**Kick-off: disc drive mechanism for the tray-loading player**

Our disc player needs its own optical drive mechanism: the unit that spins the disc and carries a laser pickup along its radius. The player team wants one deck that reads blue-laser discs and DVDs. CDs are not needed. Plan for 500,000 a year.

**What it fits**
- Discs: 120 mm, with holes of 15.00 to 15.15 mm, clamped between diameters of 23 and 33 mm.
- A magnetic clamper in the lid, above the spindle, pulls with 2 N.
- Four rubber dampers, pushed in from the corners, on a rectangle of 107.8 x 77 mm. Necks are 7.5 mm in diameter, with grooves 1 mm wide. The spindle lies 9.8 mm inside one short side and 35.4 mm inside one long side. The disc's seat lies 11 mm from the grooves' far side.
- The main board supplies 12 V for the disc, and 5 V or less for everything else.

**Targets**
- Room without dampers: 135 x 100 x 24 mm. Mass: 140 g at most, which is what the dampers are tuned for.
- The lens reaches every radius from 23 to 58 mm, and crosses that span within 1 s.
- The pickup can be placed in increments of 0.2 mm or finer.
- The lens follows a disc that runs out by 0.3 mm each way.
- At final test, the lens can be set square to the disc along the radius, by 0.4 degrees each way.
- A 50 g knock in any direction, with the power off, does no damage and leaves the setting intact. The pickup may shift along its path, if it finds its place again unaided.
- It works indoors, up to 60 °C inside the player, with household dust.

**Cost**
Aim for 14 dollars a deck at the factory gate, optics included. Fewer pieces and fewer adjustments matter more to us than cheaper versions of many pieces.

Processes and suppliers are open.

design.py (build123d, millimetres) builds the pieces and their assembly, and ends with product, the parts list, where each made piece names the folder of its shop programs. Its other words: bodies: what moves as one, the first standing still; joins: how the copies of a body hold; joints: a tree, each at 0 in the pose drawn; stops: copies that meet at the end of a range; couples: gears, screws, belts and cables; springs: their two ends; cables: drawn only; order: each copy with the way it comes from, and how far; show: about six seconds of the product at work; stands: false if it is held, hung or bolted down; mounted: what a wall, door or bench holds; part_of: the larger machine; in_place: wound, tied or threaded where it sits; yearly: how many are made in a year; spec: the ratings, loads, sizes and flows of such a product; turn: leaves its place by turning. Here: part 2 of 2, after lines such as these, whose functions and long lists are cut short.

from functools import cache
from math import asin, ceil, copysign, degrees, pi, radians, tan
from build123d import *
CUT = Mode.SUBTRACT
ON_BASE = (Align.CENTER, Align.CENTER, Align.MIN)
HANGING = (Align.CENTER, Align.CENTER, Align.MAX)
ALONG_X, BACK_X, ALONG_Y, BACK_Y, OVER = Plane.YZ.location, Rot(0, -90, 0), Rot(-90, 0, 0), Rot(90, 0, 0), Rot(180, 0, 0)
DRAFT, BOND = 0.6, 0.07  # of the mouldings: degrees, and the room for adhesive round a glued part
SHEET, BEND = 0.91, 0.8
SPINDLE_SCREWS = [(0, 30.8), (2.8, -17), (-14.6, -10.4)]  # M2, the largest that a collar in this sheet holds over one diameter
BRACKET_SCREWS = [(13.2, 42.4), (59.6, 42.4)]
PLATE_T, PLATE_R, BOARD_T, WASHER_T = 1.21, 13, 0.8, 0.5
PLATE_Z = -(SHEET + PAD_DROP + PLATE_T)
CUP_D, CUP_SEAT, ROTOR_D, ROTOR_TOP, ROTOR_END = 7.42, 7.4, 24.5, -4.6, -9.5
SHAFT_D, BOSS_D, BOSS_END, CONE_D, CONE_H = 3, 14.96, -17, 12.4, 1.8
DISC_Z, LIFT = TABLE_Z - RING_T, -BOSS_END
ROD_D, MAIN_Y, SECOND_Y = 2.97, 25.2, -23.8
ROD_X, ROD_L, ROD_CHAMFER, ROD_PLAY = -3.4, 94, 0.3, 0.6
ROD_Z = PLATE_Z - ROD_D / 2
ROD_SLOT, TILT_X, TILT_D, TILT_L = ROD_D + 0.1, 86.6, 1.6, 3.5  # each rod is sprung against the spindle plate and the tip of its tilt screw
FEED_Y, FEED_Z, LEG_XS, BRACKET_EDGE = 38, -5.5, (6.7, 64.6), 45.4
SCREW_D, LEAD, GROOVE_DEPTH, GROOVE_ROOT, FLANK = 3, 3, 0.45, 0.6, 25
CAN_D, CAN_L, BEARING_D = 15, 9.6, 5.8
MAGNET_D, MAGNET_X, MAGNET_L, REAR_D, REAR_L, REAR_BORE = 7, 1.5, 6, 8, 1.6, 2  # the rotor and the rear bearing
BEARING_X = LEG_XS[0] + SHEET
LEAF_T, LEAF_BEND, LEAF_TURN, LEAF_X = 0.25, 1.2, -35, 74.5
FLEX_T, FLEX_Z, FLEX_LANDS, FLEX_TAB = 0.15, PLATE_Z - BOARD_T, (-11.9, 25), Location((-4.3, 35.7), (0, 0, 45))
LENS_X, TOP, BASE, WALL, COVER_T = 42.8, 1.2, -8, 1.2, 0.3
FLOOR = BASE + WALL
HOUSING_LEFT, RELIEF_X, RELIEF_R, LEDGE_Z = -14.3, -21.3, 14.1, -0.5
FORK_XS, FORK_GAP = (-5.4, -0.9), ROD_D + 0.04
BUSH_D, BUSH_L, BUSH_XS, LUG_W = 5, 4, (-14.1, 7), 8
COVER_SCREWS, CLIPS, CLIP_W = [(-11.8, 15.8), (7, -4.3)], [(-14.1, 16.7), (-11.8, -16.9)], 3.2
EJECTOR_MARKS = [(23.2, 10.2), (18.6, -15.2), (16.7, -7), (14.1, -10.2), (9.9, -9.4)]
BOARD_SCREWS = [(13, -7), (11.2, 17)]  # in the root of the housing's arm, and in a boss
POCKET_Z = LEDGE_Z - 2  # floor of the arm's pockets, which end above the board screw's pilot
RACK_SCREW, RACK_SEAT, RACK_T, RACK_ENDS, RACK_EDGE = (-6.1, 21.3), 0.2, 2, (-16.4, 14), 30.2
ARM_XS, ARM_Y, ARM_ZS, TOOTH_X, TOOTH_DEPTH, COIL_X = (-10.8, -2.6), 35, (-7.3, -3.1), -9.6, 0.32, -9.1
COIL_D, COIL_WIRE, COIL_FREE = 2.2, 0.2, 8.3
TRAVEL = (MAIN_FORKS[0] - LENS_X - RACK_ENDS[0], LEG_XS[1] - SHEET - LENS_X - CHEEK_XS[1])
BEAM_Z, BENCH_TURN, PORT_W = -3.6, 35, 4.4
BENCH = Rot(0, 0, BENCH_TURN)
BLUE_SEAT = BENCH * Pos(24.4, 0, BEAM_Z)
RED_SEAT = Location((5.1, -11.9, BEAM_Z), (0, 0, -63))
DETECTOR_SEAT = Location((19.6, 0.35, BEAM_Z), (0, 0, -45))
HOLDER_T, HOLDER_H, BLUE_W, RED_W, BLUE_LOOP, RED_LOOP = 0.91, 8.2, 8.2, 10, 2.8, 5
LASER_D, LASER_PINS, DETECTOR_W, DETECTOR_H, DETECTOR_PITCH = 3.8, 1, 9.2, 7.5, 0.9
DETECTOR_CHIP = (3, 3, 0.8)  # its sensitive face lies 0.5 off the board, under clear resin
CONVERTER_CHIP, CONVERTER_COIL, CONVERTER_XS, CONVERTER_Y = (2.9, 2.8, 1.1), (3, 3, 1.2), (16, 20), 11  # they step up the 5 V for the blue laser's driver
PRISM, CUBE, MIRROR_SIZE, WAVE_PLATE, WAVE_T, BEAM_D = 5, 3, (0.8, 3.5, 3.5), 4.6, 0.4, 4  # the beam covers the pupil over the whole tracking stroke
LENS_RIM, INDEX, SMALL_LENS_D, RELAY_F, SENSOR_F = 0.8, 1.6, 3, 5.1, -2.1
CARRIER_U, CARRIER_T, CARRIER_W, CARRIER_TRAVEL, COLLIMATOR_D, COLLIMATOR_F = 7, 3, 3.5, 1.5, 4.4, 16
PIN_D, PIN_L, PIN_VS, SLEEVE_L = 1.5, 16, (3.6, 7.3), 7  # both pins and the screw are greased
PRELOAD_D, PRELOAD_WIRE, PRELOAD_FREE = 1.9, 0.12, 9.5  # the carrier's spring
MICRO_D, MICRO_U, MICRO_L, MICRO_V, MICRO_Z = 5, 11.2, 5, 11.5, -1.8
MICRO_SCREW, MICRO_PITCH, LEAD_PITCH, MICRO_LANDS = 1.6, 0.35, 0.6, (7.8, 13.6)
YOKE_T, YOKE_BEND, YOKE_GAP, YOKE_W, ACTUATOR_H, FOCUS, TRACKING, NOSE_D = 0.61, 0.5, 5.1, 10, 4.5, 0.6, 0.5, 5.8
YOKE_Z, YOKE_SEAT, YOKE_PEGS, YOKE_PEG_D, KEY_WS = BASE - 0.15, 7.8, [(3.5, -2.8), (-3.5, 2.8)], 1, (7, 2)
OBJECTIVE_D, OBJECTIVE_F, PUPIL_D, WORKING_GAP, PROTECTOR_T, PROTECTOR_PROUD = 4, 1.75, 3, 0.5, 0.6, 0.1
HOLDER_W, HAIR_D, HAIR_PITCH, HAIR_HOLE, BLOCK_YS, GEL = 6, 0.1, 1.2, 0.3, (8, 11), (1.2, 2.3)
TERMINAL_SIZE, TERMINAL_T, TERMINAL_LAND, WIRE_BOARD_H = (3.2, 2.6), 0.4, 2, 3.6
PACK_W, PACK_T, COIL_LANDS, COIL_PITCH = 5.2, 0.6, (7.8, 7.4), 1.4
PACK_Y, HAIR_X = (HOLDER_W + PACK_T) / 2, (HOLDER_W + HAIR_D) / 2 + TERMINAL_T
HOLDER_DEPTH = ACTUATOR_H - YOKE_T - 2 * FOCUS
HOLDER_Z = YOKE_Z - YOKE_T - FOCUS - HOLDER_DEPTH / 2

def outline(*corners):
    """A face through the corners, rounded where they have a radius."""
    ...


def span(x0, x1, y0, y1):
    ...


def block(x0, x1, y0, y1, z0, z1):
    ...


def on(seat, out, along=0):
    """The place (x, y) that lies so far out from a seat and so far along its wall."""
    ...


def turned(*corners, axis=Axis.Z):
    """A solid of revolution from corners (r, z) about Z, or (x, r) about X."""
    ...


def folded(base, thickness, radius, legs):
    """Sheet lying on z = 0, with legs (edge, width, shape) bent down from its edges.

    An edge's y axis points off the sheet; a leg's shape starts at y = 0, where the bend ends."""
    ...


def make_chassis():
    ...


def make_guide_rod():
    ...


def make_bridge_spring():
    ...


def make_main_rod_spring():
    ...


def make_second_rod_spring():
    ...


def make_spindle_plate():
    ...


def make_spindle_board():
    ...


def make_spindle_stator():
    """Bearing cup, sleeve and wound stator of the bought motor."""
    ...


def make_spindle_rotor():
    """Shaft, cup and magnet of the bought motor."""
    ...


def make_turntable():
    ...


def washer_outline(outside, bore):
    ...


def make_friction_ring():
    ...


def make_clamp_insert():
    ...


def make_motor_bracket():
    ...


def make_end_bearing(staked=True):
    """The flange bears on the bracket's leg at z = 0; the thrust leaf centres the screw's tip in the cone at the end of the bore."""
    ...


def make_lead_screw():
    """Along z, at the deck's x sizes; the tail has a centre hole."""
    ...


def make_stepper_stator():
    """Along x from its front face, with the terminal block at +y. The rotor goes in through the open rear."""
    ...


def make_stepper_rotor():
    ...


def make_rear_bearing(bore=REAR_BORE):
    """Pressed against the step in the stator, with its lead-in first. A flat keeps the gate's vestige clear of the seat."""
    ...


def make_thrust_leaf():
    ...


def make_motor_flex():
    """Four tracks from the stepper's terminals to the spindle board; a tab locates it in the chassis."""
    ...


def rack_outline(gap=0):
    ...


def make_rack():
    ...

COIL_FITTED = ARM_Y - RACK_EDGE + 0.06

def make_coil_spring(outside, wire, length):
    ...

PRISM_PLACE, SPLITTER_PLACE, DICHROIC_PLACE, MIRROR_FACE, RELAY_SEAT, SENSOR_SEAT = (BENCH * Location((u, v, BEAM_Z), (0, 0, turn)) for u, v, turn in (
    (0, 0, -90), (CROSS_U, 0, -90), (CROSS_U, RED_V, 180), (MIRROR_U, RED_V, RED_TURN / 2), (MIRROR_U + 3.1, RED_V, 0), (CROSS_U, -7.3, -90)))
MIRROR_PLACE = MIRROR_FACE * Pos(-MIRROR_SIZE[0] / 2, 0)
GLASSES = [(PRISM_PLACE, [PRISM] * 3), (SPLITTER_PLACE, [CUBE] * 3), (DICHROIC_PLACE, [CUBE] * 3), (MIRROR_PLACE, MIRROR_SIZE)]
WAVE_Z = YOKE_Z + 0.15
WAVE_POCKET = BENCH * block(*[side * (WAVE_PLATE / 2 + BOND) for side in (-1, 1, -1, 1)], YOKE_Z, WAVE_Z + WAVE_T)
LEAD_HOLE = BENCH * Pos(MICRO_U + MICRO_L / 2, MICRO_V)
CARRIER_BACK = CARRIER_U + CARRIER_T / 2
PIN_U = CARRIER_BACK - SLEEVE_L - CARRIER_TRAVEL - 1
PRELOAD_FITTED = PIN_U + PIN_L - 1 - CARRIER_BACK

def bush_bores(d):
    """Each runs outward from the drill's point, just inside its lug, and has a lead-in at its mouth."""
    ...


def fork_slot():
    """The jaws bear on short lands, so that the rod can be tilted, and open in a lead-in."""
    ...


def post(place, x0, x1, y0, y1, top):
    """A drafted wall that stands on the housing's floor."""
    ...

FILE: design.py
def make_pickup_housing(bore=BUSH_D):
    base, top, slot = Plane.XY.offset(BASE), Plane.XY.offset(TOP), fork_slot()
    with BuildPart() as housing:
        with BuildSketch(base):
            add(outline((HOUSING_LEFT, 0), (HOUSING_LEFT, 22.8), (12.5, 22.8), (12.5, 19.2), on(BLUE_SEAT, 0, 6.3), on(BLUE_SEAT, 0, -6), (23.7, 8.5), on(DETECTOR_SEAT, 0, 5.8),
                        on(DETECTOR_SEAT, 0, -5.1), (14.5, -3.3), (7.4, -8.2), on(RED_SEAT, 0, 3.5), on(RED_SEAT, 0, -5.4), (1.9, -17.3), (1.9, -20.8), (-12, -20.8, 0.7), (-12, 0)))
            with Locations((RELIEF_X, 0)):
                Circle(RELIEF_R - 0.25, mode=CUT)
            with Locations(RACK_SCREW):
                Circle(2.2)
            add([span(x - 0.2, x + BUSH_L, MAIN_Y - LUG_W / 2, MAIN_Y + LUG_W / 2) for x in BUSH_XS])
        extrude(amount=TOP - BASE, taper=DRAFT)
        with BuildSketch(base):  # ledges and posts that the laser holders are glued between
            add(outline((15, 19.1), (15, 16), (19.6, 16), (19.6, 19.1)))
            add(outline((21.5, 12), (21.5, 4.2), (24.2, 4.2), (24.2, 12)))
            add(outline((13.5, -2.8), (15.7, -3.3), (20.2, -9), (20.2, -16.5, 0.6), (17.2, -16.5), (13.9, -11), (11, -11.8), (6, -11), (6, -8)))
            for seat, along in ((BLUE_SEAT, 3.2), (RED_SEAT, 3.5)):
                with Locations([on(seat, HOLDER_T + 0.9, side * along) for side in (-1, 1)]):
                    Circle(1.1)
            add(outline((1.6, -19), on(RED_SEAT, 0.5, -6.2), on(RED_SEAT, 2, -3.5)))
        extrude(amount=LEDGE_Z - BASE, taper=DRAFT)
        with Locations([(*at, LEDGE_Z) for at in EJECTOR_MARKS]):
            Cylinder(0.55, 0.2, mode=CUT)
        with BuildSketch(base):  # fork
            add(outline((FORK_XS[0], -20), (FORK_XS[0], -25.7, 0.8), (FORK_XS[1], -25.7, 0.8), (FORK_XS[1], -20)))
        extrude(amount=TOP - 0.4 - BASE, taper=DRAFT)
        add(slot, mode=CUT)
        add(block(-4.3, -2, -24.4, -21, -1.3, TOP), mode=CUT)
        # Room for the optics
        with BuildSketch(top):
            add(outline((-13, 0), (-13, 18.6), (-2.5, 18.6), (-0.3, 21.1), (6.3, 21.1), (8.5, 18), on(BLUE_SEAT, -1.4, 5.8), on(BLUE_SEAT, -1.4, -6), (22.3, 5),
                        (15.5, -1.9), (14, -2), (9.5, -5), (7.4, -1.9, 1.6), (4.6, -3.9, 1.6), (6.7, -6.9), (5.2, -7.9), on(RED_SEAT, -1.3, 2), on(RED_SEAT, -1.3, -6.6),
                        (0.6, -17.7), (0.6, -19.5), (-10.7, -19.5), (-10.7, 0)))
            with Locations((RELIEF_X, 0)):
                Circle(RELIEF_R + WALL, mode=CUT)
            with Locations(COVER_SCREWS[0], BOARD_SCREWS[1]):
                Circle(1.8, mode=CUT)
        extrude(amount=FLOOR - TOP, taper=DRAFT, mode=CUT)
        with BuildSketch(top):  # coring of the arm
            for a, b in (((13.2, -5), (11.3, -7.6)), ((14.6, -8.9), (17.4, -12.2)), ((18.6, -10), (18.8, -11.2))):
                SlotArc(Edge.make_line(a, b), 1.1)
        extrude(amount=POCKET_Z - TOP, taper=DRAFT, mode=CUT)
        with BuildSketch(base):  # on either side of the board screw
            for a, b in (((17, -8.2), (18.3, -14.4)), ((8.2, -8.2), (8.9, -7.8))):
                SlotArc(Edge.make_line(a, b), 1.4)
        extrude(amount=POCKET_Z - WALL - BASE, taper=DRAFT, mode=CUT)
        with BuildSketch(base):
            for a, b in (((9, 20.2), (11, 20.2)), ((-2, 20.4), (-2.6, 20.4)), ((-12, 20.3), (-9.6, 20.3))):
                SlotArc(Edge.make_line(a, b), 1.4)
        extrude(amount=5.5, taper=DRAFT, mode=CUT)
        extrude(Pos(0, 0, RACK_SEAT) * rack_outline(0.5), RACK_T, mode=CUT)
        for seat in (BLUE_SEAT, RED_SEAT, DETECTOR_SEAT):
            extrude(Pos(0, 0, TOP - BEAM_Z) * seat * span(-2, 0.2, -PORT_W / 2, PORT_W / 2), TOP - FLOOR - 0.6, (0, 0, -1), taper=DRAFT, mode=CUT)
        for seat, width in ((BLUE_SEAT, BLUE_W), (RED_SEAT, RED_W)):
            add(seat * block(0, HOLDER_T + 0.05, -width / 2 - 0.1, width / 2 + 0.1, BASE - BEAM_Z, TOP - BEAM_Z), mode=CUT)
        # The prism, the cubes and the mirror each stand on a pad, against a wall and a kerb; the small lenses lie against a shoulder
        for place, (depth, width, height) in GLASSES:
            back, side, foot = -depth / 2 - 0.9, -width / 2 - 0.9, BEAM_Z - height / 2
            add([post(place, back, depth / 2, side, width / 2, foot + 0.3), post(place, back, 0.1 - depth / 2, side, width / 2, foot + 2.7)])
        for seat in (RELAY_SEAT, SENSOR_SEAT):
            add(seat * block(-1.3, 0.8, -2.2, 2.2, FLOOR - BEAM_Z, -0.7))
            add(seat * turned((-1.3, 0), (-1.3, SMALL_LENS_D / 2 + BOND), (0, SMALL_LENS_D / 2 + BOND), (0, 1.2), (0.8, 1.2), (0.8, 0), axis=Axis.X), mode=CUT)
        # Walls that hold the collimator's pins, and the cradles of its motor; the first of each stops the carrier
        for u in (PIN_U, PIN_U + PIN_L - 1):
            add(post(BENCH, u - 0.06, u + 1.06, 2, MICRO_V - MICRO_D / 2 - 0.05, MICRO_Z + 0.9))
            with BuildSketch(Plane(BENCH * ALONG_X).offset(u - 0.1)):
                with Locations([(v, MICRO_Z + 1) for v in PIN_VS]):
                    SlotCenterToCenter(2, PIN_D + 2 * BOND, rotation=90)
                add(span(0, PIN_VS[0], MICRO_Z - PIN_D / 2 - BOND, TOP))
            extrude(amount=1.2, mode=CUT)
        for u0, u1 in ((CARRIER_BACK + CARRIER_TRAVEL, MICRO_U + 1), (MICRO_U + MICRO_L - 1, MICRO_U + MICRO_L)):
            add(post(BENCH, u0 - 0.04, u1, MICRO_V - 2, MICRO_V + 2, MICRO_Z - 1.2))
        with Locations(LEAD_HOLE * Pos(0, 0, MICRO_Z)):
            Cylinder(MICRO_D / 2 + BOND, MICRO_L + 2 * BOND, rotation=(0, 90, 0), mode=CUT)
        add(LEAD_HOLE * block(-1.3, 1.3, -0.7, 0.7, BASE, FLOOR), mode=CUT)
        add([place * block(-depth / 2, depth / 2 + 0.05, -width / 2, width / 2 + 0.05, -height / 2, 3) for place, (depth, width, height) in GLASSES], mode=CUT)
        # The actuator is tilted on this seat before it is glued, between two pegs
        with Locations((0, 0, BASE)):
            Cylinder(YOKE_SEAT / 2, BASE - YOKE_Z, align=HANGING)
            with Locations(YOKE_PEGS):
                Cylinder(YOKE_PEG_D / 2, BASE - YOKE_Z + YOKE_T - 0.1, align=HANGING)
        add(WAVE_POCKET, mode=CUT)
        Cylinder(BEAM_D / 2 + 0.1, 20, mode=CUT)
        # Bush bores and screw pilots
        add(bush_bores(bore), mode=CUT)
        for places, z, d, depth, align in ((COVER_SCREWS, TOP, 1.4, 5.2, HANGING), ([RACK_SCREW], RACK_SEAT, 1.8, 6.7, HANGING), (BOARD_SCREWS, BASE, 1.4, 4.5, ON_BASE)):
            with Locations([(*at, z) for at in places]):
                Cylinder(d / 2, depth, align=align, mode=CUT)
    return housing.part


def pickup_cover_sheet():
    (upper, _), (lower, _) = CLIPS
    with BuildSketch() as base:
        add(outline((upper, 0), (upper, 20.1), (-3.4, 20.1), (-1, 22.1, 0.5), (6.8, 22.1, 0.5), (8.5, 20.1, 0.5), (11.5, 20.1), (11.6, 19.4), (12.8, 19.3), (12.8, 18.7), (15.5, 18.7, 0.5),
                    (22, 9.1), (22.8, 9), (23.5, 8), (23.5, 4.5), (16.2, -3, 0.5), (14.4, -3.1), (6.4, -8.5), (6.5, -9.4), (-0.8, -13.6), (1.7, -17.3), (1.7, -20.5, 0.3),
                    (-1.5, -20.5), (-1.5, -22, 0.3), (-3.8, -22, 0.3), (-3.8, -20.5), (lower, -20.5, 0.5), (lower, 0)))
        for at, radius in (((RELIEF_X, 0), RELIEF_R), (RACK_SCREW, 3.1), ((0, 19.5), 0.55), ((14.2, 8), 0.55), ((-2.8, 0), 1), ((0, 0), 0.4), *((at, 0.95) for at in COVER_SCREWS)):
            with Locations(at):
                Circle(radius, mode=CUT)
        for place, length, width in ((BENCH * Pos(MICRO_U + MICRO_L / 2, MICRO_V), 7.2, 3.2), (BENCH * Pos(7.6, 3.1), 9.4, 1),
                                     (Location((0.2, 1.8), (0, 0, -47)), 5.2, 1), (Location((16.9, 5.4), (0, 0, 45)), 5.1, 3.4)):
            with Locations(place):
                RectangleRounded(length, width, 0.3, mode=CUT)
    clip = outline((-CLIP_W / 2, 0), (CLIP_W / 2, 0), (CLIP_W / 2, 2.5, 0.5), (-CLIP_W / 2, 2.5, 0.5))
    return base.face(), COVER_T, COVER_T, [(Location(at, (0, 0, 90)), CLIP_W, clip) for at in CLIPS]


def make_pickup_cover():
    return folded(*pickup_cover_sheet())


def pickup_board_outline():
    with BuildSketch() as board:
        add(outline((5.4, 16.4), (8.2, 19.2), (22.6, 19.2), (24.3, 17.5), (24.3, -17, 1.2), (10.1, -17, 0.6), (8.9, -19.1), (-1, -19.1, 1), (-1, -8, 1), (5.4, -8, 1)))
        with Locations(BOARD_SCREWS):
            Circle(0.95, mode=CUT)
    return board.face()


def make_pickup_board():
    with BuildPart() as board:
        extrude(pickup_board_outline(), BOARD_T)
    return board.part


def detector_board_outline():
    """The detector lies at the origin, and the edge at -y stands on the pickup board."""
    low = BASE - BEAM_Z
    return outline((-DETECTOR_W / 2, low), (DETECTOR_W / 2, low), (DETECTOR_W / 2, low + DETECTOR_H, 0.5), (-DETECTOR_W / 2, low + DETECTOR_H, 0.5))


def make_detector_board():
    with BuildPart() as board:
        extrude(detector_board_outline(), BOARD_T)
    return board.part


def make_chip(*size):
    """A part that is soldered on a board, which lies at z = 0."""
    with BuildPart() as chip:
        Box(*size, align=ON_BASE)
    return chip.part


def laser_holder_outline(width):
    with BuildSketch() as plate:
        RectangleRounded(width, HOLDER_H, 0.5)
        Circle(LASER_D / 2 + 0.03, mode=CUT)  # TO-38 can
    return plate.face()


def make_laser_holder(width):
    with BuildPart() as holder:
        extrude(laser_holder_outline(width), HOLDER_T)
    return holder.part


def make_laser_diode():
    """TO-38 can that shines toward -z, with its pins cropped."""
    with BuildPart() as diode:
        Cylinder(LASER_D / 2, HOLDER_T, align=ON_BASE)
        Cylinder(1.3, 1.8, align=HANGING)
        with Locations((-0.7, 0), (0.7, 0), (0, -0.7)):
            Cylinder(0.15, HOLDER_T + LASER_PINS, align=ON_BASE)
    return diode.part


def make_laser_flex(reach):
    """A split loop from the laser's pins down to the pickup board, in the frame of its seat."""
    start, end, low = HOLDER_T + LASER_PINS, HOLDER_T + reach, BASE - BEAM_Z
    with BuildPart() as flex:
        with BuildSketch(Plane.XZ):
            for inset, mode in ((0, Mode.ADD), (FLEX_T, CUT)):
                a, b, top, r = start + inset, end - inset, 2.2 - inset, 0.8 - inset
                add(outline((a, low + inset), (b, low + inset, r), (b, top, r), (a, top, r)), mode=mode)
            add(span(start, start + FLEX_T, low + FLEX_T, -1.5), mode=CUT)
        extrude(amount=1.9, both=True)
        add(block(start + FLEX_T, end, -0.7, 0.7, low + 1, 3), mode=CUT)
    return flex.part


# ---------------------------------------------------------------- optics and lens actuator

def make_prism():
    with BuildPart() as prism:
        with BuildSketch(Plane.XZ):
            add(outline((-PRISM / 2, -PRISM / 2), (PRISM / 2, -PRISM / 2), (PRISM / 2, PRISM / 2)))
        extrude(amount=PRISM / 2, both=True)
    return prism.part


def make_glass(*size):
    with BuildPart() as glass:
        Box(*size)
    return glass.part

def make_lens(diameter, aperture, focal):
    """Flat on z = 0; the asphere of the other side is drawn as a paraboloid"""
    r = aperture / 2
    crown = LENS_RIM + r ** 2 / (2 * focal * (INDEX - 1))
    with BuildPart() as lens:
        with BuildSketch(Plane.XZ):
            with BuildLine():
                Bezier((0, crown), (r / 2, crown), (r, LENS_RIM))
                Polyline((r, LENS_RIM), (diameter / 2, LENS_RIM), (diameter / 2, 0), (0, 0), (0, crown))
            make_face()
        revolve(axis=Axis.Z)
    return lens.part


COLLIMATOR_SEAT = 1.2


def make_collimator_carrier():
    """Its z axis lies along the beam; x runs across the bench and y upward.

    A long sleeve guides it on the pin beside the screw, and a slot on the other pin keeps it from turning."""
    lens, slot, sleeve, nut = (0, BEAM_Z), *[(v, MICRO_Z) for v in (*PIN_VS, MICRO_V)]
    with BuildPart() as carrier:
        with BuildSketch():
            with Locations(lens):
                Circle(COLLIMATOR_D / 2 + 0.85)
            SlotArc(Edge.make_line(slot, nut), CARRIER_W)
            with Locations(slot):
                SlotOverall(PIN_D + 0.4, PIN_D + 0.05, mode=CUT)
        extrude(amount=CARRIER_T)
        with BuildSketch(), Locations(sleeve):
            Circle(CARRIER_W / 2 - 0.15)
        extrude(amount=CARRIER_T - SLEEVE_L, taper=DRAFT)
        for at, d in ((lens, BEAM_D), (sleeve, PIN_D + 0.05), (nut, MICRO_SCREW)):
            with Locations(at):
                Hole(d / 2)
        with Locations(lens):
            Cylinder(COLLIMATOR_D / 2 + BOND, COLLIMATOR_SEAT, align=ON_BASE, mode=CUT)
    return carrier.part


def make_micro_stator():
    r = MICRO_D / 2
    return turned((0.85, 0), (r, 0), (r, 2.4), (r - 0.1, 2.4), (r - 0.1, 2.6), (r, 2.6), (r, MICRO_L), (0, MICRO_L), (0, MICRO_L - 0.6), (1.5, MICRO_L - 0.6), (1.5, 0.6), (0.85, 0.6))


MICRO_REACH = MICRO_U - CARRIER_U + CARRIER_T / 2 + CARRIER_TRAVEL + 0.5


def make_micro_rotor():
    r = MICRO_SCREW / 2
    return turned((0, -MICRO_REACH), (r, -MICRO_REACH), (r, 0.65), (1.45, 0.65), (1.45, MICRO_L - 0.65), (0, MICRO_L - 0.65))


def yoke_sheet():
    """The actuator's base: two legs carry the magnets, and two rails the wire block, whose key lies between their shoulders."""
    edge, drop, side, key = YOKE_GAP - YOKE_BEND, ACTUATOR_H - YOKE_T - YOKE_BEND, YOKE_W / 2, KEY_WS[0] / 2 + BOND
    half = [(side, -edge, 0.5), (side, BLOCK_YS[1], 0.4), (key, BLOCK_YS[1], 0.4), (key, BLOCK_YS[0]), (3.2, BLOCK_YS[0]), (3.2, edge - 0.4, 0.3), (2.5, edge - 0.4, 0.3), (2.5, edge)]
    with BuildSketch() as base:
        add(outline(*half, *[(-x, *rest) for x, *rest in half[::-1]]))
        Circle(BEAM_D / 2 + 0.2, mode=CUT)
        with Locations(YOKE_PEGS):
            Circle(YOKE_PEG_D / 2 + 0.1, mode=CUT)
    return base.face(), YOKE_T, YOKE_BEND, [(Rot(0, 0, turn) * Pos(0, edge), 5, span(-2.5, 2.5, 0, drop)) for turn in (0, 180)]


def make_yoke():
    return folded(*yoke_sheet())


def make_magnet():
    with BuildPart() as magnet:
        Box(5, 1.2, 3)
    return magnet.part


def make_coil_pack():
    """One focus and two tracking windings on a flat former."""
    with BuildPart() as coils:
        with BuildSketch(Plane.XZ):
            RectangleRounded(PACK_W, HOLDER_DEPTH - 0.2, 0.7)
            SlotOverall(3, 0.5, mode=CUT)
        extrude(amount=PACK_T / 2, both=True)
    return coils.part


HAIRS = [(x, z) for x in (-HAIR_X, HAIR_X) for z in (-HAIR_PITCH / 2, HAIR_PITCH / 2)]
OBJECTIVE_Z = DISC_Z + WORKING_GAP - HOLDER_Z  # its flat side faces the disc
NOSE_END = OBJECTIVE_Z - PROTECTOR_PROUD + PROTECTOR_T


def make_lens_holder():
    with BuildPart() as holder:
        Box(HOLDER_W, HOLDER_W, HOLDER_DEPTH)
        Cylinder(NOSE_D / 2, -NOSE_END, align=HANGING)
        Hole(PUPIL_D / 2 + 0.03)
        with Locations((0, 0, OBJECTIVE_Z + LENS_RIM)):
            Cylinder(OBJECTIVE_D / 2 + BOND, 1, align=HANGING, mode=CUT)
    return holder.part


def make_lens_protector():
    """A soft rim that meets the disc before the glass can."""
    with BuildPart() as protector:
        extrude(washer_outline(NOSE_D, OBJECTIVE_D + 2 * BOND), PROTECTOR_T)
    return protector.part


def terminal_board_outline():
    """Two lands, each for one wire and its coil ends."""
    with BuildSketch() as board:
        RectangleRounded(*TERMINAL_SIZE, 0.3)
    return board.face()


def make_terminal_board():
    with BuildPart() as board:
        extrude(terminal_board_outline(), TERMINAL_T)
    return board.part


def make_wire_block():
    """Its z axis lies along the wires, which pass freely through two pockets of gel. One key locates it in the yoke, the other the cover."""
    height = ACTUATOR_H - YOKE_T
    with BuildPart() as body:
        with BuildSketch():
            Rectangle(YOKE_W, height)
            add([span(-KEY_WS[0] / 2, KEY_WS[0] / 2, 0, height / 2 + 0.5), span(-KEY_WS[1] / 2, KEY_WS[1] / 2, -height / 2 - COVER_T, 0)])
            RectangleRounded(4, 2, 0.4, mode=CUT)
            with Locations((-HAIR_X, 0), (HAIR_X, 0)):
                RectangleRounded(*GEL, 0.3, mode=CUT)
        extrude(amount=BLOCK_YS[1] - BLOCK_YS[0])
    return body.part


def make_damping_gel():
    with BuildPart() as gel:
        with BuildSketch():
            RectangleRounded(*GEL, 0.3)
            with GridLocations(0, HAIR_PITCH, 1, 2):
                Circle(HAIR_D / 2, mode=CUT)
        extrude(amount=BLOCK_YS[1] - BLOCK_YS[0])
    return gel.part


def wire_board_outline():
    """The wires are soldered in its four plated holes."""
    with BuildSketch() as board:
        RectangleRounded(YOKE_W, WIRE_BOARD_H, 0.5)
    return board.face()


def make_wire_board():
    with BuildPart() as board:
        extrude(wire_board_outline(), BOARD_T)
        with Locations(HAIRS):
            Hole(HAIR_HOLE / 2)
    return board.part


HAIR_YS = (-TERMINAL_LAND / 2, BLOCK_YS[1] + BOARD_T + 0.5)
HAIR_L = HAIR_YS[1] - HAIR_YS[0]


def make_suspension_wire():
    with BuildPart() as wire:
        Cylinder(HAIR_D / 2, HAIR_L, align=ON_BASE)
    return wire.part


def actuator_cover_outline():
    with BuildSketch() as cover:
        add(outline(*[(x, y, 1) for x, y in ((-4.5, -YOKE_GAP - YOKE_T), (4.5, -YOKE_GAP - YOKE_T), (4.5, BLOCK_YS[1]), (-4.5, BLOCK_YS[1]))]))
        Circle(NOSE_D / 2 + TRACKING, mode=CUT)
        add(span(-KEY_WS[1] / 2 - BOND, KEY_WS[1] / 2 + BOND, *BLOCK_YS), mode=CUT)
    return cover.face()


def make_actuator_cover():
    with BuildPart() as cover:
        extrude(actuator_cover_outline(), COVER_T)
    return cover.part


# ---------------------------------------------------------------- standard parts

def make_bush():  # ISO 2795, a light press fit that leaves the lug's knit line at 20 MPa
    with BuildPart() as bush:
        extrude(washer_outline(BUSH_D + 0.01, 3), BUSH_L)
        chamfer(edges().filter_by(GeomType.CIRCLE), 0.2)
    return bush.part


def make_dowel_pin():
    with BuildPart() as pin:
        Cylinder(PIN_D / 2, PIN_L, align=ON_BASE)
        chamfer(edges().filter_by(GeomType.CIRCLE), 0.15)
    return pin.part


def make_spring_washer():
    with BuildPart() as washer:
        extrude(washer_outline(5, 2.2), WASHER_T)
    return washer.part


def make_screw(d, length, head_d, head_h, socket=False):
    with BuildPart() as screw:
        crown = 0.3 if socket else 0.7 * head_h
        add(turned((0, -length), (d / 2 - 0.2, -length), (d / 2, 0.2 - length), (d / 2, 0), (head_d / 2, 0), (head_d / 2, head_h, crown), (0, head_h)))
        with BuildSketch(Plane.XY.offset(head_h)):
            if socket:
                Circle(0.7)  # hexalobular socket
                with PolarLocations(0.68, 6):
                    Circle(0.2)
            else:
                Rectangle(0.55 * head_d, 0.13 * head_d)
                Rectangle(0.13 * head_d, 0.55 * head_d)
        extrude(amount=-0.65 * head_h, mode=CUT)
    return screw.part


DECK = Pos(0, 0, LIFT)
PICKUP = DECK * Pos(LENS_X, 0)
FEED = DECK * Pos(0, FEED_Y, FEED_Z)
ACTUATOR = PICKUP * Pos(0, 0, HOLDER_Z)

if __name__ == "__main__":
    rod, bush, cube, magnet, coils, hair, diode = make_guide_rod(), make_bush(), make_glass(CUBE, CUBE, CUBE), make_magnet(), make_coil_pack(), make_suspension_wire(), make_laser_diode()
    pin, terminals, gel = make_dowel_pin(), make_terminal_board(), make_damping_gel()
    tilt_screw, small_screw = make_screw(TILT_D, TILT_L, 3.2, 2, socket=True), make_screw(1.7, 4.5, 3.1, 0.6)
    bracket_screw, spindle_screw, washer = make_screw(2, 3, 4, 1.6), make_screw(2, 4, 4, 1.6), make_spring_washer()
    assembly = Compound(children=[
        DECK * make_chassis(),  # Chassis-1
        *[DECK * Pos(ROD_X, y, ROD_Z) * ALONG_X * rod for y in (MAIN_Y, SECOND_Y)],  # Guide rod
        *[DECK * Pos(TILT_X, y, PLATE_Z + TILT_L) * tilt_screw for y in (MAIN_Y, SECOND_Y)],  # Tilt screw
        DECK * make_bridge_spring(),  # Bridge spring-1
        DECK * make_main_rod_spring(),  # Main rod spring-1
        DECK * make_second_rod_spring(),  # Second rod spring-1
        DECK * Pos(0, 0, PLATE_Z) * make_spindle_plate(),  # Spindle plate-1
        DECK * Pos(0, 0, FLEX_Z) * make_spindle_board(),  # Spindle board-1
        *[DECK * Pos(*at, PLATE_Z) * OVER * washer for at in SPINDLE_SCREWS],  # Spring washer
        *[DECK * Pos(*at, PLATE_Z - WASHER_T) * OVER * spindle_screw for at in SPINDLE_SCREWS],  # Spindle screw
        DECK * make_spindle_stator(),  # Spindle stator-1
        DECK * make_spindle_rotor(),  # Spindle rotor-1
        DECK * make_turntable(),  # Turntable-1
        DECK * Pos(0, 0, DISC_Z) * make_friction_ring(),  # Friction ring-1
        DECK * Pos(0, 0, BOSS_END) * make_clamp_insert(),  # Clamp insert-1
        DECK * make_motor_bracket(),  # Motor bracket-1
        *[DECK * Pos(*at, SHEET) * bracket_screw for at in BRACKET_SCREWS],  # Bracket screw
        FEED * Pos(BEARING_X, 0) * ALONG_X * make_end_bearing(),  # End bearing-1
        FEED * Rot(180, 0, 0) * ALONG_X * make_lead_screw(),  # Lead screw-1
        FEED * Pos(LEG_XS[1], 0) * make_stepper_stator(),  # Stepper stator-1
        FEED * Pos(LEG_XS[1] + MAGNET_X, 0) * ALONG_X * make_stepper_rotor(),  # Stepper rotor-1
        FEED * Pos(LEG_XS[1] + CAN_L - REAR_L, 0) * ALONG_X * make_rear_bearing(),  # Rear bearing-1
        FEED * Pos(LEAF_X, 0) * Rot(LEAF_TURN, 0, 0) * ALONG_X * make_thrust_leaf(),  # Thrust leaf-1
        DECK * Pos(0, 0, FLEX_Z) * make_motor_flex(),  # Motor flex-1
        PICKUP * make_pickup_housing(),  # Pickup housing-1
        *[PICKUP * Pos(x, MAIN_Y, ROD_Z) * ALONG_X * bush for x in BUSH_XS],  # Bush
        PICKUP * Pos(0, 0, TOP) * make_pickup_cover(),  # Pickup cover-1
        *[PICKUP * Pos(*at, TOP + COVER_T) * small_screw for at in COVER_SCREWS],  # Small screw
        *[PICKUP * Pos(*at, BASE - BOARD_T) * OVER * small_screw for at in BOARD_SCREWS],  # Small screw
        PICKUP * make_rack(),  # Rack-1
        PICKUP * Pos(COIL_X, RACK_EDGE - 0.03, FEED_Z) * ALONG_Y * make_coil_spring(COIL_D, COIL_WIRE, COIL_FITTED),  # Rack spring-1
        PICKUP * Pos(*RACK_SCREW, RACK_SEAT + RACK_T) * make_screw(2.2, 8, 4.2, 1.83),  # Rack screw-1
        PICKUP * Pos(0, 0, BASE - BOARD_T) * make_pickup_board(),  # Pickup board-1
        PICKUP * DETECTOR_SEAT * Pos(BOARD_T, 0) * Rot(0, 0, 180) * ALONG_X * make_detector_board(),  # Detector board-1
        PICKUP * DETECTOR_SEAT * BACK_X * make_chip(*DETECTOR_CHIP),  # Detector chip-1
        PICKUP * Pos(CONVERTER_XS[0], CONVERTER_Y, BASE - BOARD_T) * OVER * make_chip(*CONVERTER_CHIP),  # Converter chip-1
        PICKUP * Pos(CONVERTER_XS[1], CONVERTER_Y, BASE - BOARD_T) * OVER * make_chip(*CONVERTER_COIL),  # Converter coil-1
        PICKUP * BLUE_SEAT * ALONG_X * make_laser_holder(BLUE_W),  # Blue holder-1
        PICKUP * RED_SEAT * ALONG_X * make_laser_holder(RED_W),  # Red holder-1
        PICKUP * BLUE_SEAT * ALONG_X * diode,  # Blue laser-1
        PICKUP * RED_SEAT * ALONG_X * diode,  # Red laser-1
        PICKUP * BLUE_SEAT * make_laser_flex(BLUE_LOOP),  # Blue flex-1
        PICKUP * RED_SEAT * make_laser_flex(RED_LOOP),  # Red flex-1
        PICKUP * BENCH * Pos(0, 0, BEAM_Z) * make_prism(),  # Fold prism-1
        PICKUP * SPLITTER_PLACE * cube,  # Beam splitter-1
        PICKUP * DICHROIC_PLACE * cube,  # Dichroic cube-1
        PICKUP * MIRROR_PLACE * make_glass(*MIRROR_SIZE),  # Turning mirror-1
        PICKUP * BENCH * Pos(0, 0, WAVE_Z + WAVE_T / 2) * make_glass(WAVE_PLATE, WAVE_PLATE, WAVE_T),  # Wave plate-1
        PICKUP * RELAY_SEAT * BACK_X * make_lens(SMALL_LENS_D, 2.6, RELAY_F),  # Relay lens-1
        PICKUP * SENSOR_SEAT * BACK_X * make_lens(SMALL_LENS_D, 1.2, SENSOR_F),  # Sensor lens-1
        PICKUP * BENCH * Pos(CARRIER_BACK - CARRIER_T, 0) * ALONG_X * make_collimator_carrier(),  # Collimator carrier-1
        PICKUP * BENCH * Pos(CARRIER_BACK - CARRIER_T + COLLIMATOR_SEAT, 0, BEAM_Z) * BACK_X * make_lens(COLLIMATOR_D, BEAM_D, COLLIMATOR_F),  # Collimator-1
        *[PICKUP * BENCH * Pos(PIN_U, v, MICRO_Z) * ALONG_X * pin for v in PIN_VS],  # Guide pin
        PICKUP * BENCH * Pos(CARRIER_BACK, PIN_VS[1], MICRO_Z) * ALONG_X * make_coil_spring(PRELOAD_D, PRELOAD_WIRE, PRELOAD_FITTED),  # Carrier spring-1
        PICKUP * BENCH * Pos(MICRO_U, MICRO_V, MICRO_Z) * ALONG_X * make_micro_stator(),  # Micro stator-1
        PICKUP * BENCH * Pos(MICRO_U, MICRO_V, MICRO_Z) * ALONG_X * make_micro_rotor(),  # Micro rotor-1
        PICKUP * Pos(0, 0, YOKE_Z - YOKE_T) * make_yoke(),  # Yoke-1
        *[ACTUATOR * Pos(0, side * (YOKE_GAP - 0.6), -0.1) * magnet for side in (-1, 1)],  # Magnet
        ACTUATOR * make_lens_holder(),  # Lens holder-1
        *[ACTUATOR * Pos(0, side * PACK_Y) * coils for side in (-1, 1)],  # Coil pack
        *[ACTUATOR * place * ALONG_X * terminals for place in PolarLocations(HOLDER_W / 2, 2)],  # Terminal board
        ACTUATOR * Pos(0, 0, OBJECTIVE_Z) * make_lens(OBJECTIVE_D, PUPIL_D, OBJECTIVE_F),  # Objective-1
        ACTUATOR * Pos(0, 0, NOSE_END - PROTECTOR_T) * make_lens_protector(),  # Lens protector-1
        ACTUATOR * Pos(0, BLOCK_YS[1]) * BACK_Y * make_wire_block(),  # Wire block-1
        ACTUATOR * Pos(0, BLOCK_YS[1]) * ALONG_Y * make_wire_board(),  # Wire board-1
        *[ACTUATOR * Pos(side * HAIR_X, BLOCK_YS[1]) * BACK_Y * gel for side in (-1, 1)],  # Damping gel
        *[ACTUATOR * Pos(x, HAIR_YS[0], z) * ALONG_Y * hair for x, z in HAIRS],  # Suspension wire
        PICKUP * Pos(0, 0, YOKE_Z - ACTUATOR_H - COVER_T) * make_actuator_cover(),  # Actuator cover-1
    ])


def made(name, material, finish, **more):
    return {name: {"folder": name.lower().replace(" ", "_"), "material": material, "finish": finish, **more}}


def bought(name, unit, material, finish, grams, **more):
    return {name: {"bought": unit, "material": material, "finish": finish, "grams": grams, **more}}


def male(d, pitch, length):
    return [{"male": True, "d": d, "pitch": pitch, "from": [0, 0, 0], "to": [0, 0, -length]}]


def copies(name, *numbers):
    return [f"{name}-{n}" for n in numbers]


def copy_of(name):
    return name if name[0] == "@" or name[-1].isdigit() else name + "-1"


def put(names, way, travel=20):
    return {"put": [*map(copy_of, names.split(", "))], "from": list(way), "travel": travel}


def way(place, x=1):
    return tuple((place * Pos(x, 0)).position - place.position)


def point(place, *at):
    return list((place * Pos(*at)).position)


def lead(d, body, *stations):
    return {"d": d, "finish": "copper", "through": [[body, point(place, *at), list(heading)] for place, at, heading in stations]}


UP, DOWN, GALVANISED, SPRING_WIRE = (0, 0, 1), (0, 0, -1), "galvanised steel DX51D", "stainless spring steel 301"
SPINDLE_MOTOR = "three-phase disc spindle motor 12 V, shaft 3"
MICRO_STEPPER, FLEX = "two-phase micro stepper motor 5 mm, 3.3 V, with M1.6 screw", "flat flexible cable, polyimide"
HAIR_COPIES = copies("Suspension wire", 1, 2, 3, 4)

SLED = [*copies("Bush", 1, 2), *copies("Small screw", 1, 2, 3, 4), *copies("Magnet", 1, 2), *HAIR_COPIES, *copies("Guide pin", 1, 2), *copies("Damping gel", 1, 2)] + [name + "-1" for name in (
    "Pickup housing", "Pickup cover", "Rack", "Rack spring", "Rack screw", "Pickup board", "Detector board", "Blue holder", "Red holder", "Blue laser", "Red laser",
    "Blue flex", "Red flex", "Fold prism", "Beam splitter", "Dichroic cube", "Turning mirror", "Wave plate", "Relay lens", "Sensor lens", "Carrier spring", "Micro stator",
    "Yoke", "Wire block", "Wire board", "Actuator cover", "Detector chip", "Converter chip", "Converter coil")]
TURNS = [360 * t / LEAD for t in TRAVEL]
SWING = degrees(asin(TRACKING / BLOCK_YS[1]))

product = {
    "name": "Optical disc traverse deck",
    "yearly": 500000,
    "part_of": "disc player",
    "stands": False,
    "mounted": ["Chassis-1"],  # its ears hang in the player's four rubber dampers
    "pieces": {
        **made("Chassis", GALVANISED, "zinc steel"),

        **made("Guide rod", "stainless steel 420", "stainless steel"),
        **made("Bridge spring", SPRING_WIRE, "stainless steel", flexible=True),
        **made("Main rod spring", SPRING_WIRE, "stainless steel", flexible=True),
        **made("Second rod spring", SPRING_WIRE, "stainless steel", flexible=True),
        **made("Spindle plate", GALVANISED, "zinc steel"),
        **made("Spindle board", "FR4", "#8a6a1c plastic"),
        **made("Turntable", "PC", "black plastic"),
        **made("Friction ring", "rubber CR", "black rubber"),
        **made("Clamp insert", GALVANISED, "zinc steel"),
        **made("Motor bracket", GALVANISED, "zinc steel"),
        **made("End bearing", "acetal (POM)", "black plastic", set=True),
        **made("Rear bearing", "acetal (POM)", "black plastic"),
        **made("Lead screw", "brass C360", "brass"),
        **made("Thrust leaf", SPRING_WIRE, "stainless steel", flexible=True),
        **made("Rack", "acetal (POM)", "white plastic"),
        **made("Rack spring", "spring steel", "blackened steel"),
        **made("Pickup housing", "PPS-GF40", "#2a2a2d plastic"),
        **made("Pickup cover", "stainless steel 304", "stainless steel"),
        **made("Pickup board", "FR4", "#1c6b35 plastic"),
        **made("Detector board", "FR4", "#1c6b35 plastic"),
        **made("Blue holder", "brass C260", "brass"),
        **made("Red holder", "brass C260", "brass"),
        **made("Collimator carrier", "PPS-GF40", "black plastic"),
        **made("Carrier spring", "spring steel", "blackened steel"),
        **made("Yoke", GALVANISED, "zinc steel"),
        **made("Lens holder", "PPS-GF40", "black plastic"),
        **made("Wire block", "PPS-GF40", "black plastic"),
        **made("Lens protector", "TPU", "white plastic"),
        **made("Terminal board", "FR4", "#1c6b35 plastic"),
        **made("Wire board", "FR4", "#1c6b35 plastic"),
        **made("Suspension wire", "phosphor bronze", "bronze", flexible=True),
        **made("Actuator cover", "stainless steel 304", "stainless steel"),
        **bought("Spindle stator", SPINDLE_MOTOR, "steel and copper", "steel", 8),
        **bought("Spindle rotor", SPINDLE_MOTOR, "steel", "zinc steel", 6),
        # The feed motor is built round the lead screw, which is its shaft
        **bought("Stepper stator", "wound claw-pole stator of a two-phase stepper motor 15 mm, 5 V, 20 steps", "steel and copper", "zinc steel", 7),
        **bought("Stepper rotor", "bonded ring magnet 7 x 2 x 6, 10 poles", "bonded magnet", "dark grey plastic", 1.2),
        **bought("Micro stator", MICRO_STEPPER, "steel and copper", "stainless steel", 0.4),
        **bought("Micro rotor", MICRO_STEPPER, "steel", "stainless steel", 0.2, threads=male(MICRO_SCREW, MICRO_PITCH, MICRO_REACH)),
        **bought("Blue laser", "laser diode 405 nm 20 mW, TO-38", "steel", "gold", 0.1),
        **bought("Red laser", "laser diode 650 nm 7 mW, TO-38", "steel", "gold", 0.1),
        **bought("Detector chip", "photodetector with amplifiers, 405 and 650 nm, 3 x 3 x 0.8", "epoxy", "clear", 0.01),
        **bought("Converter chip", "step-up converter, 5 V to 6.5 V, SOT-23", "epoxy", "black plastic", 0.02),
        **bought("Converter coil", "shielded power inductor 3 x 3 x 1.2", "ferrite and copper", "dark grey plastic", 0.05),
        **bought("Motor flex", FLEX + ", 4 tracks", "polyimide and copper", "#c8780a plastic", 0.1, flexible=True),
        **bought("Blue flex", FLEX + ", 3 tracks, short", "polyimide and copper", "#8a4a0e plastic", 0.02, flexible=True),
        **bought("Red flex", FLEX + ", 3 tracks, long", "polyimide and copper", "#8a4a0e plastic", 0.02, flexible=True),
        **bought("Coil pack", "self-bonded voice coil, focus and tracking windings", "copper", "copper", 0.04),
        **bought("Fold prism", "right-angle prism 5 mm", "glass", "clear", 0.16),
        **bought("Beam splitter", "beam splitter cube 3 mm, polarising at 405 nm, mirror at 650 nm", "glass", "clear", 0.07),
        **bought("Dichroic cube", "beam splitter cube 3 mm, clear at 405 nm, polarising at 650 nm", "glass", "clear", 0.07),
        **bought("Wave plate", "quarter-wave plate 4.6 x 4.6, 405 and 650 nm", "glass", "clear", 0.02),
        **bought("Turning mirror", "front-surface mirror 3.5 x 3.5", "glass", "chrome", 0.03),
        **bought("Relay lens", f"aspheric lens 3 mm, f {RELAY_F}", "glass", "clear", 0.02),
        **bought("Sensor lens", f"concave astigmatic lens 3 mm, f {SENSOR_F}", "glass", "clear", 0.01),
        **bought("Collimator", f"collimator lens 4.4 mm, f {COLLIMATOR_F}", "glass", "clear", 0.04),
        **bought("Objective", f"diffractive objective lens 4 mm, f {OBJECTIVE_F}, NA 0.85 at 405 nm and 0.6 at 650 nm", "glass", "clear", 0.04),
        **bought("Damping gel", "UV-cured damping gel", "silicone gel", "clear", 0.01),
        **bought("Magnet", "neodymium block magnet 5 x 3 x 1.2, multipole", "neodymium", "nickel", 0.14),
        **bought("Bush", "sintered bronze bush 3 x 5 x 4", "sintered bronze SINT-A50, oil-soaked", "bronze", 0.33),
        **bought("Tilt screw", "cap screw M1.6 x 3.5, hexalobular socket", "steel", "zinc steel", 0.15, threads=male(TILT_D, 0.35, TILT_L)),
        **bought("Small screw", "wafer-head tapping screw 1.7 x 4.5, cross recess", "steel", "zinc steel", 0.1, threads=male(1.7, -0.64, 4.5)),
        "Guide pin": {"bought": "ISO2338 1.5x16"},
        "Bracket screw": {"bought": "ISO7045 M2x3", "finish": "zinc steel"},
        "Spindle screw": {"bought": "ISO7045 M2x4", "finish": "zinc steel"},
        "Spring washer": {"bought": "DIN137 M2"},
        "Rack screw": {"bought": "TAPPING 2.2x8", "finish": "zinc steel"},
    },
    "bodies": {
        # The tilt screws move the rods' outer ends by 0.75 each way; they are set once and locked, so they stand with the frame
        "frame": ["Chassis-1"],
        "spindle": ["Spindle rotor-1", "Turntable-1", "Friction ring-1", "Clamp insert-1"],
        "screw": ["Lead screw-1", "Stepper rotor-1"],
        "sled": SLED,
        "lens": ["Lens holder-1", "Objective-1", "Lens protector-1", *copies("Coil pack", 1, 2), *copies("Terminal board", 1, 2)],
        "micro screw": ["Micro rotor-1"],
        "carrier": ["Collimator carrier-1", "Collimator-1"],
    },
    "joins": [[*map(copy_of, pair), kind] for kind, pairs in {
        "press": [("Spindle stator", "Spindle plate"), ("Turntable", "Spindle rotor"), ("Bush-1", "Pickup housing"), ("Bush-2", "Pickup housing"), ("Rear bearing", "Stepper stator")],
        "stake": [("End bearing", "Motor bracket")],
        "weld": [("Stepper stator", "Motor bracket"), ("Thrust leaf", "Stepper stator")],
        "solder": [("Motor flex", "Stepper stator"), ("Motor flex", "Spindle board"), ("Detector board", "Pickup board"), ("Spindle stator", "Spindle board"),
                   ("Detector chip", "Detector board"), ("Converter chip", "Pickup board"), ("Converter coil", "Pickup board"),
                   *[(f"{colour} flex", other) for colour in ("Blue", "Red") for other in (f"{colour} laser", "Pickup board")], *[(name, "Wire board") for name in HAIR_COPIES]],
        "glue": [("Lead screw", "Stepper rotor"), ("Turntable", "Spindle rotor"), ("Spindle stator", "Spindle plate"),
                 *[(name, "Chassis") for name in copies("Tilt screw", 1, 2) + copies("Bracket screw", 1, 2)], ("Rack screw", "Pickup housing"),  # locking compound
                 ("Spindle board", "Spindle plate"), ("Friction ring", "Turntable"), ("Clamp insert", "Turntable"), ("Blue laser", "Blue holder"), ("Red laser", "Red holder"),
                 *[(name, "Pickup housing") for name in ("Blue holder", "Red holder", "Detector board", "Fold prism", "Beam splitter", "Dichroic cube", "Turning mirror",
                                                         "Wave plate", "Relay lens", "Sensor lens", "Guide pin-1", "Guide pin-2", "Micro stator", "Yoke")],
                 ("Collimator", "Collimator carrier"), *[(name, "Yoke") for name in ("Magnet-1", "Magnet-2", "Wire block", "Actuator cover")],
                 *[(name, "Lens holder") for name in ("Objective", "Lens protector", *copies("Coil pack", 1, 2), *copies("Terminal board", 1, 2))],
                 *[(name, "Wire block") for name in ("Wire board", "Actuator cover", *copies("Damping gel", 1, 2))]],
    }.items() for pair in pairs],
    "joints": [
        {"name": "spin", "type": "hinge", "on": "frame", "moves": "spindle", "at": point(DECK, 0, 0, ROTOR_TOP), "axis": UP},
        {"name": "feed", "type": "hinge", "on": "frame", "moves": "screw", "at": point(FEED, LEG_XS[1], 0, 0), "axis": [1, 0, 0], "range": [-TURNS[1], -TURNS[0]]},
        {"name": "sled", "type": "slide", "on": "frame", "moves": "sled", "at": point(PICKUP, 0, MAIN_Y, ROD_Z), "axis": [1, 0, 0], "range": TRAVEL},
        {"name": "actuator", "type": "turn-slide", "on": "sled", "moves": "lens", "at": point(ACTUATOR, 0, BLOCK_YS[1], 0), "axis": UP,
         "range": {"slide": [-FOCUS, FOCUS], "turn": [-SWING, SWING]}},
        {"name": "micro feed", "type": "hinge", "on": "sled", "moves": "micro screw", "at": point(PICKUP * BENCH, MICRO_U, MICRO_V, MICRO_Z), "axis": way(BENCH),
         "range": [side * 360 * CARRIER_TRAVEL / MICRO_PITCH for side in (-1, 1)]},
        {"name": "layer", "type": "slide", "on": "sled", "moves": "carrier", "at": point(PICKUP * BENCH, CARRIER_U, PIN_VS[1], MICRO_Z), "axis": way(BENCH), "range": [-CARRIER_TRAVEL, CARRIER_TRAVEL]},
    ],
    "couples": [
        {"follows": "sled", "drive": "feed", "ratio": -LEAD / 360, "between": ["Rack-1", "Lead screw-1"]},
        {"follows": "layer", "drive": "micro feed", "ratio": -MICRO_PITCH / 360, "between": ["Collimator carrier-1", "Micro rotor-1"]},
    ],
    "stops": [
        *[{"joint": "sled", "at": end, "between": ["Rack-1", other]} for end, other in zip(TRAVEL, ("Chassis-1", "Motor bracket-1"))],
        *[{"joint": "layer", "at": side * CARRIER_TRAVEL, "between": ["Collimator carrier-1", "Pickup housing-1"]} for side in (-1, 1)],
        *[{"joint": "actuator.turn", "at": side * SWING, "between": ["Lens holder-1", "Actuator cover-1"]} for side in (-1, 1)],
        {"joint": "actuator.slide", "at": FOCUS, "between": ["Lens holder-1", "Yoke-1"]},
        {"joint": "actuator.slide", "at": -FOCUS, "between": ["Lens holder-1", "Actuator cover-1"]},
    ],
    # Each wire is soldered in the wire board and along 2 mm of a land on its terminal board, and is free for 10 mm between them.
    # The rack's spring pushes the tooth arm, which bends as part of the rack
    "springs": [{"copy": name, "from": ["sled", point(ACTUATOR, x, HAIR_YS[1], z)], "to": ["lens", point(ACTUATOR, x, HAIR_YS[0], z)]} for name, (x, z) in zip(HAIR_COPIES, HAIRS)] + [
        {"copy": "Rack spring-1", "from": ["sled", point(PICKUP, COIL_X, RACK_EDGE, FEED_Z)], "to": ["sled", point(PICKUP, COIL_X, ARM_Y, FEED_Z)]},
        {"copy": "Carrier spring-1", "from": ["sled", point(PICKUP * BENCH, CARRIER_BACK + PRELOAD_FITTED, PIN_VS[1], MICRO_Z)], "to": ["carrier", point(PICKUP * BENCH, CARRIER_BACK, PIN_VS[1], MICRO_Z)]}],
    "cables": [
        # Collimator motor, through the floor and round the pickup board's edge to lands on its open face
        *[lead(0.25, "sled", *[(PICKUP * LEAD_HOLE, (k * LEAD_PITCH, 0, z), DOWN) for z in (MICRO_Z - MICRO_D / 2, BASE - BOARD_T - 0.3)],
               (PICKUP, (MICRO_LANDS[0], MICRO_LANDS[1] + k * COIL_PITCH, BASE - BOARD_T), UP)) for k in (-1.5, -0.5, 0.5, 1.5)],
        # Wire board to the pickup board
        *[lead(0.2, "sled", (ACTUATOR, (x - copysign(0.7, x), BLOCK_YS[1] + BOARD_T, z), (0, 1, 0)), (ACTUATOR, (YOKE_W / 2, HAIR_YS[1] + 1.5 - 0.3 * k, z), (1, 0, 0)),
               (PICKUP, (COIL_LANDS[0], COIL_LANDS[1] + (1.5 - k) * COIL_PITCH, BASE - BOARD_T), UP)) for k, (x, z) in enumerate(HAIRS)],
        # Ends of the windings to the terminal boards: the one toward the spindle feeds focus, the other tracking
        *[lead(0.1, "lens", (ACTUATOR, (copysign(PACK_W / 2, x), side * PACK_Y, z / 2), (copysign(1, x), 0, 0)),
               (ACTUATOR, (x, side * 0.7, z / 2), (-copysign(1, x), -side, 0))) for x, z in HAIRS for side in (-1, 1)],
    ],
    "order": [
        {"group": "carrier", "steps": [
            put("Collimator carrier", UP), put("Collimator", way(BENCH, -1)), put("Guide pin-1, Guide pin-2", way(BENCH)), put("Carrier spring", way(BENCH)), put("Micro stator, Micro rotor", way(BENCH))]},
        {"group": "lens", "steps": [
            put("Lens holder", UP), put("Objective", DOWN), put("Lens protector", DOWN), put("Coil pack-1", (0, -1, 0)), put("Coil pack-2", (0, 1, 0)),
            put("Terminal board-1", (1, 0, 0)), put("Terminal board-2", (-1, 0, 0))]},
        {"group": "actuator", "steps": [
            put("Yoke", UP), put("Magnet-1, Magnet-2, Wire block", DOWN), put("Wire board", (0, 1, 0)), put("@lens", DOWN), put(", ".join(HAIR_COPIES), (0, 1, 0)),
            {"put": copies("Damping gel", 1, 2), "in_place": "poured"}, put("Actuator cover", DOWN)]},
        {"group": "blue", "steps": [put("Blue holder", UP), put("Blue laser", way(BLUE_SEAT))]},
        {"group": "red", "steps": [put("Red holder", UP), put("Red laser", way(RED_SEAT))]},
        {"group": "board", "steps": [put("Pickup board", UP), put("Converter chip, Converter coil", DOWN)]},
        {"group": "detector", "steps": [put("Detector board", UP), put("Detector chip", way(DETECTOR_SEAT, -1))]},
        {"group": "pickup", "steps": [
            put("Pickup housing", UP), put("Bush-1", (-1, 0, 0)), put("Bush-2", (1, 0, 0)),
            put("Fold prism, Beam splitter, Dichroic cube", UP), put("Turning mirror, Sensor lens", UP), put("Relay lens", UP), put("@carrier", UP),
            put("Wave plate", DOWN), put("@actuator", DOWN),
            put("@blue", UP), put("@red", UP), put("@board", DOWN), put("Small screw-3, Small screw-4", DOWN), put("@detector", UP), put("Blue flex, Red flex", UP),
            put("Pickup cover", UP), put("Small screw-1, Small screw-2", UP), put("Guide rod-1", (1, 0, 0), 100), put("Guide rod-2", (0, -1, 0))]},
        {"group": "spindle", "steps": [
            put("Spindle plate", UP), put("Spindle board", DOWN), put("Spindle stator, Spindle rotor", DOWN), put("Turntable", DOWN), put("Friction ring, Clamp insert", DOWN)]},
        {"group": "rotor", "steps": [put("Lead screw", UP), put("Stepper rotor", (1, 0, 0))]},
        {"group": "feed", "steps": [
            put("Motor bracket", UP), put("End bearing", (1, 0, 0)), put("Stepper stator", (1, 0, 0)), put("@rotor", (1, 0, 0), 75), put("Rear bearing", (1, 0, 0)), put("Thrust leaf", (1, 0, 0))]},
        {"group": "rack", "steps": [put("Rack", UP), put("Rack spring", DOWN)]},
        put("Chassis", UP), put("Tilt screw-1, Tilt screw-2", UP), put("@spindle", DOWN),
        put("Spring washer-1, Spring washer-2, Spring washer-3", DOWN), put("Spindle screw-1, Spindle screw-2, Spindle screw-3", DOWN),
        put("@feed", UP), put("Bracket screw-1, Bracket screw-2", UP), put("@pickup", DOWN),
        put("Bridge spring", UP), put("Main rod spring, Second rod spring", DOWN), put("Motor flex", DOWN), put("@rack", (-0.34, 0, 0.94)), put("Rack screw", UP),
    ],
    # The main board feeds the spindle 12 V and all else 5 V or less, which is stepped up to 6.5 V for the blue laser's driver. The loads are the clamper's pull, and a knock of 50 g on the pickup
    "spec": {"volts": 12, "work": [{"drive": "feed", "by": "motor", "out": "sled", "travel": 36, "newtons": 0.5, "rated": 2}],
             "loads": [{"on": "Turntable-1", "newtons": 2, "way": UP}, {"joint": "sled", "newtons": 7.5}]},
    "show": [
        {"move": {"feed": -TURNS[0], "spin": 720}, "seconds": 1.8},
        {"move": {"actuator.slide": -0.4, "actuator.turn": SWING / 2, "micro feed": 720, "spin": 1080}, "seconds": 0.7},
        {"move": {"feed": -1800, "spin": 2520, "actuator.slide": 0, "actuator.turn": 0}, "seconds": 3, "steady": True},
        {"move": {"feed": 0, "spin": 2880, "micro feed": 0}, "seconds": 1},
    ],
}
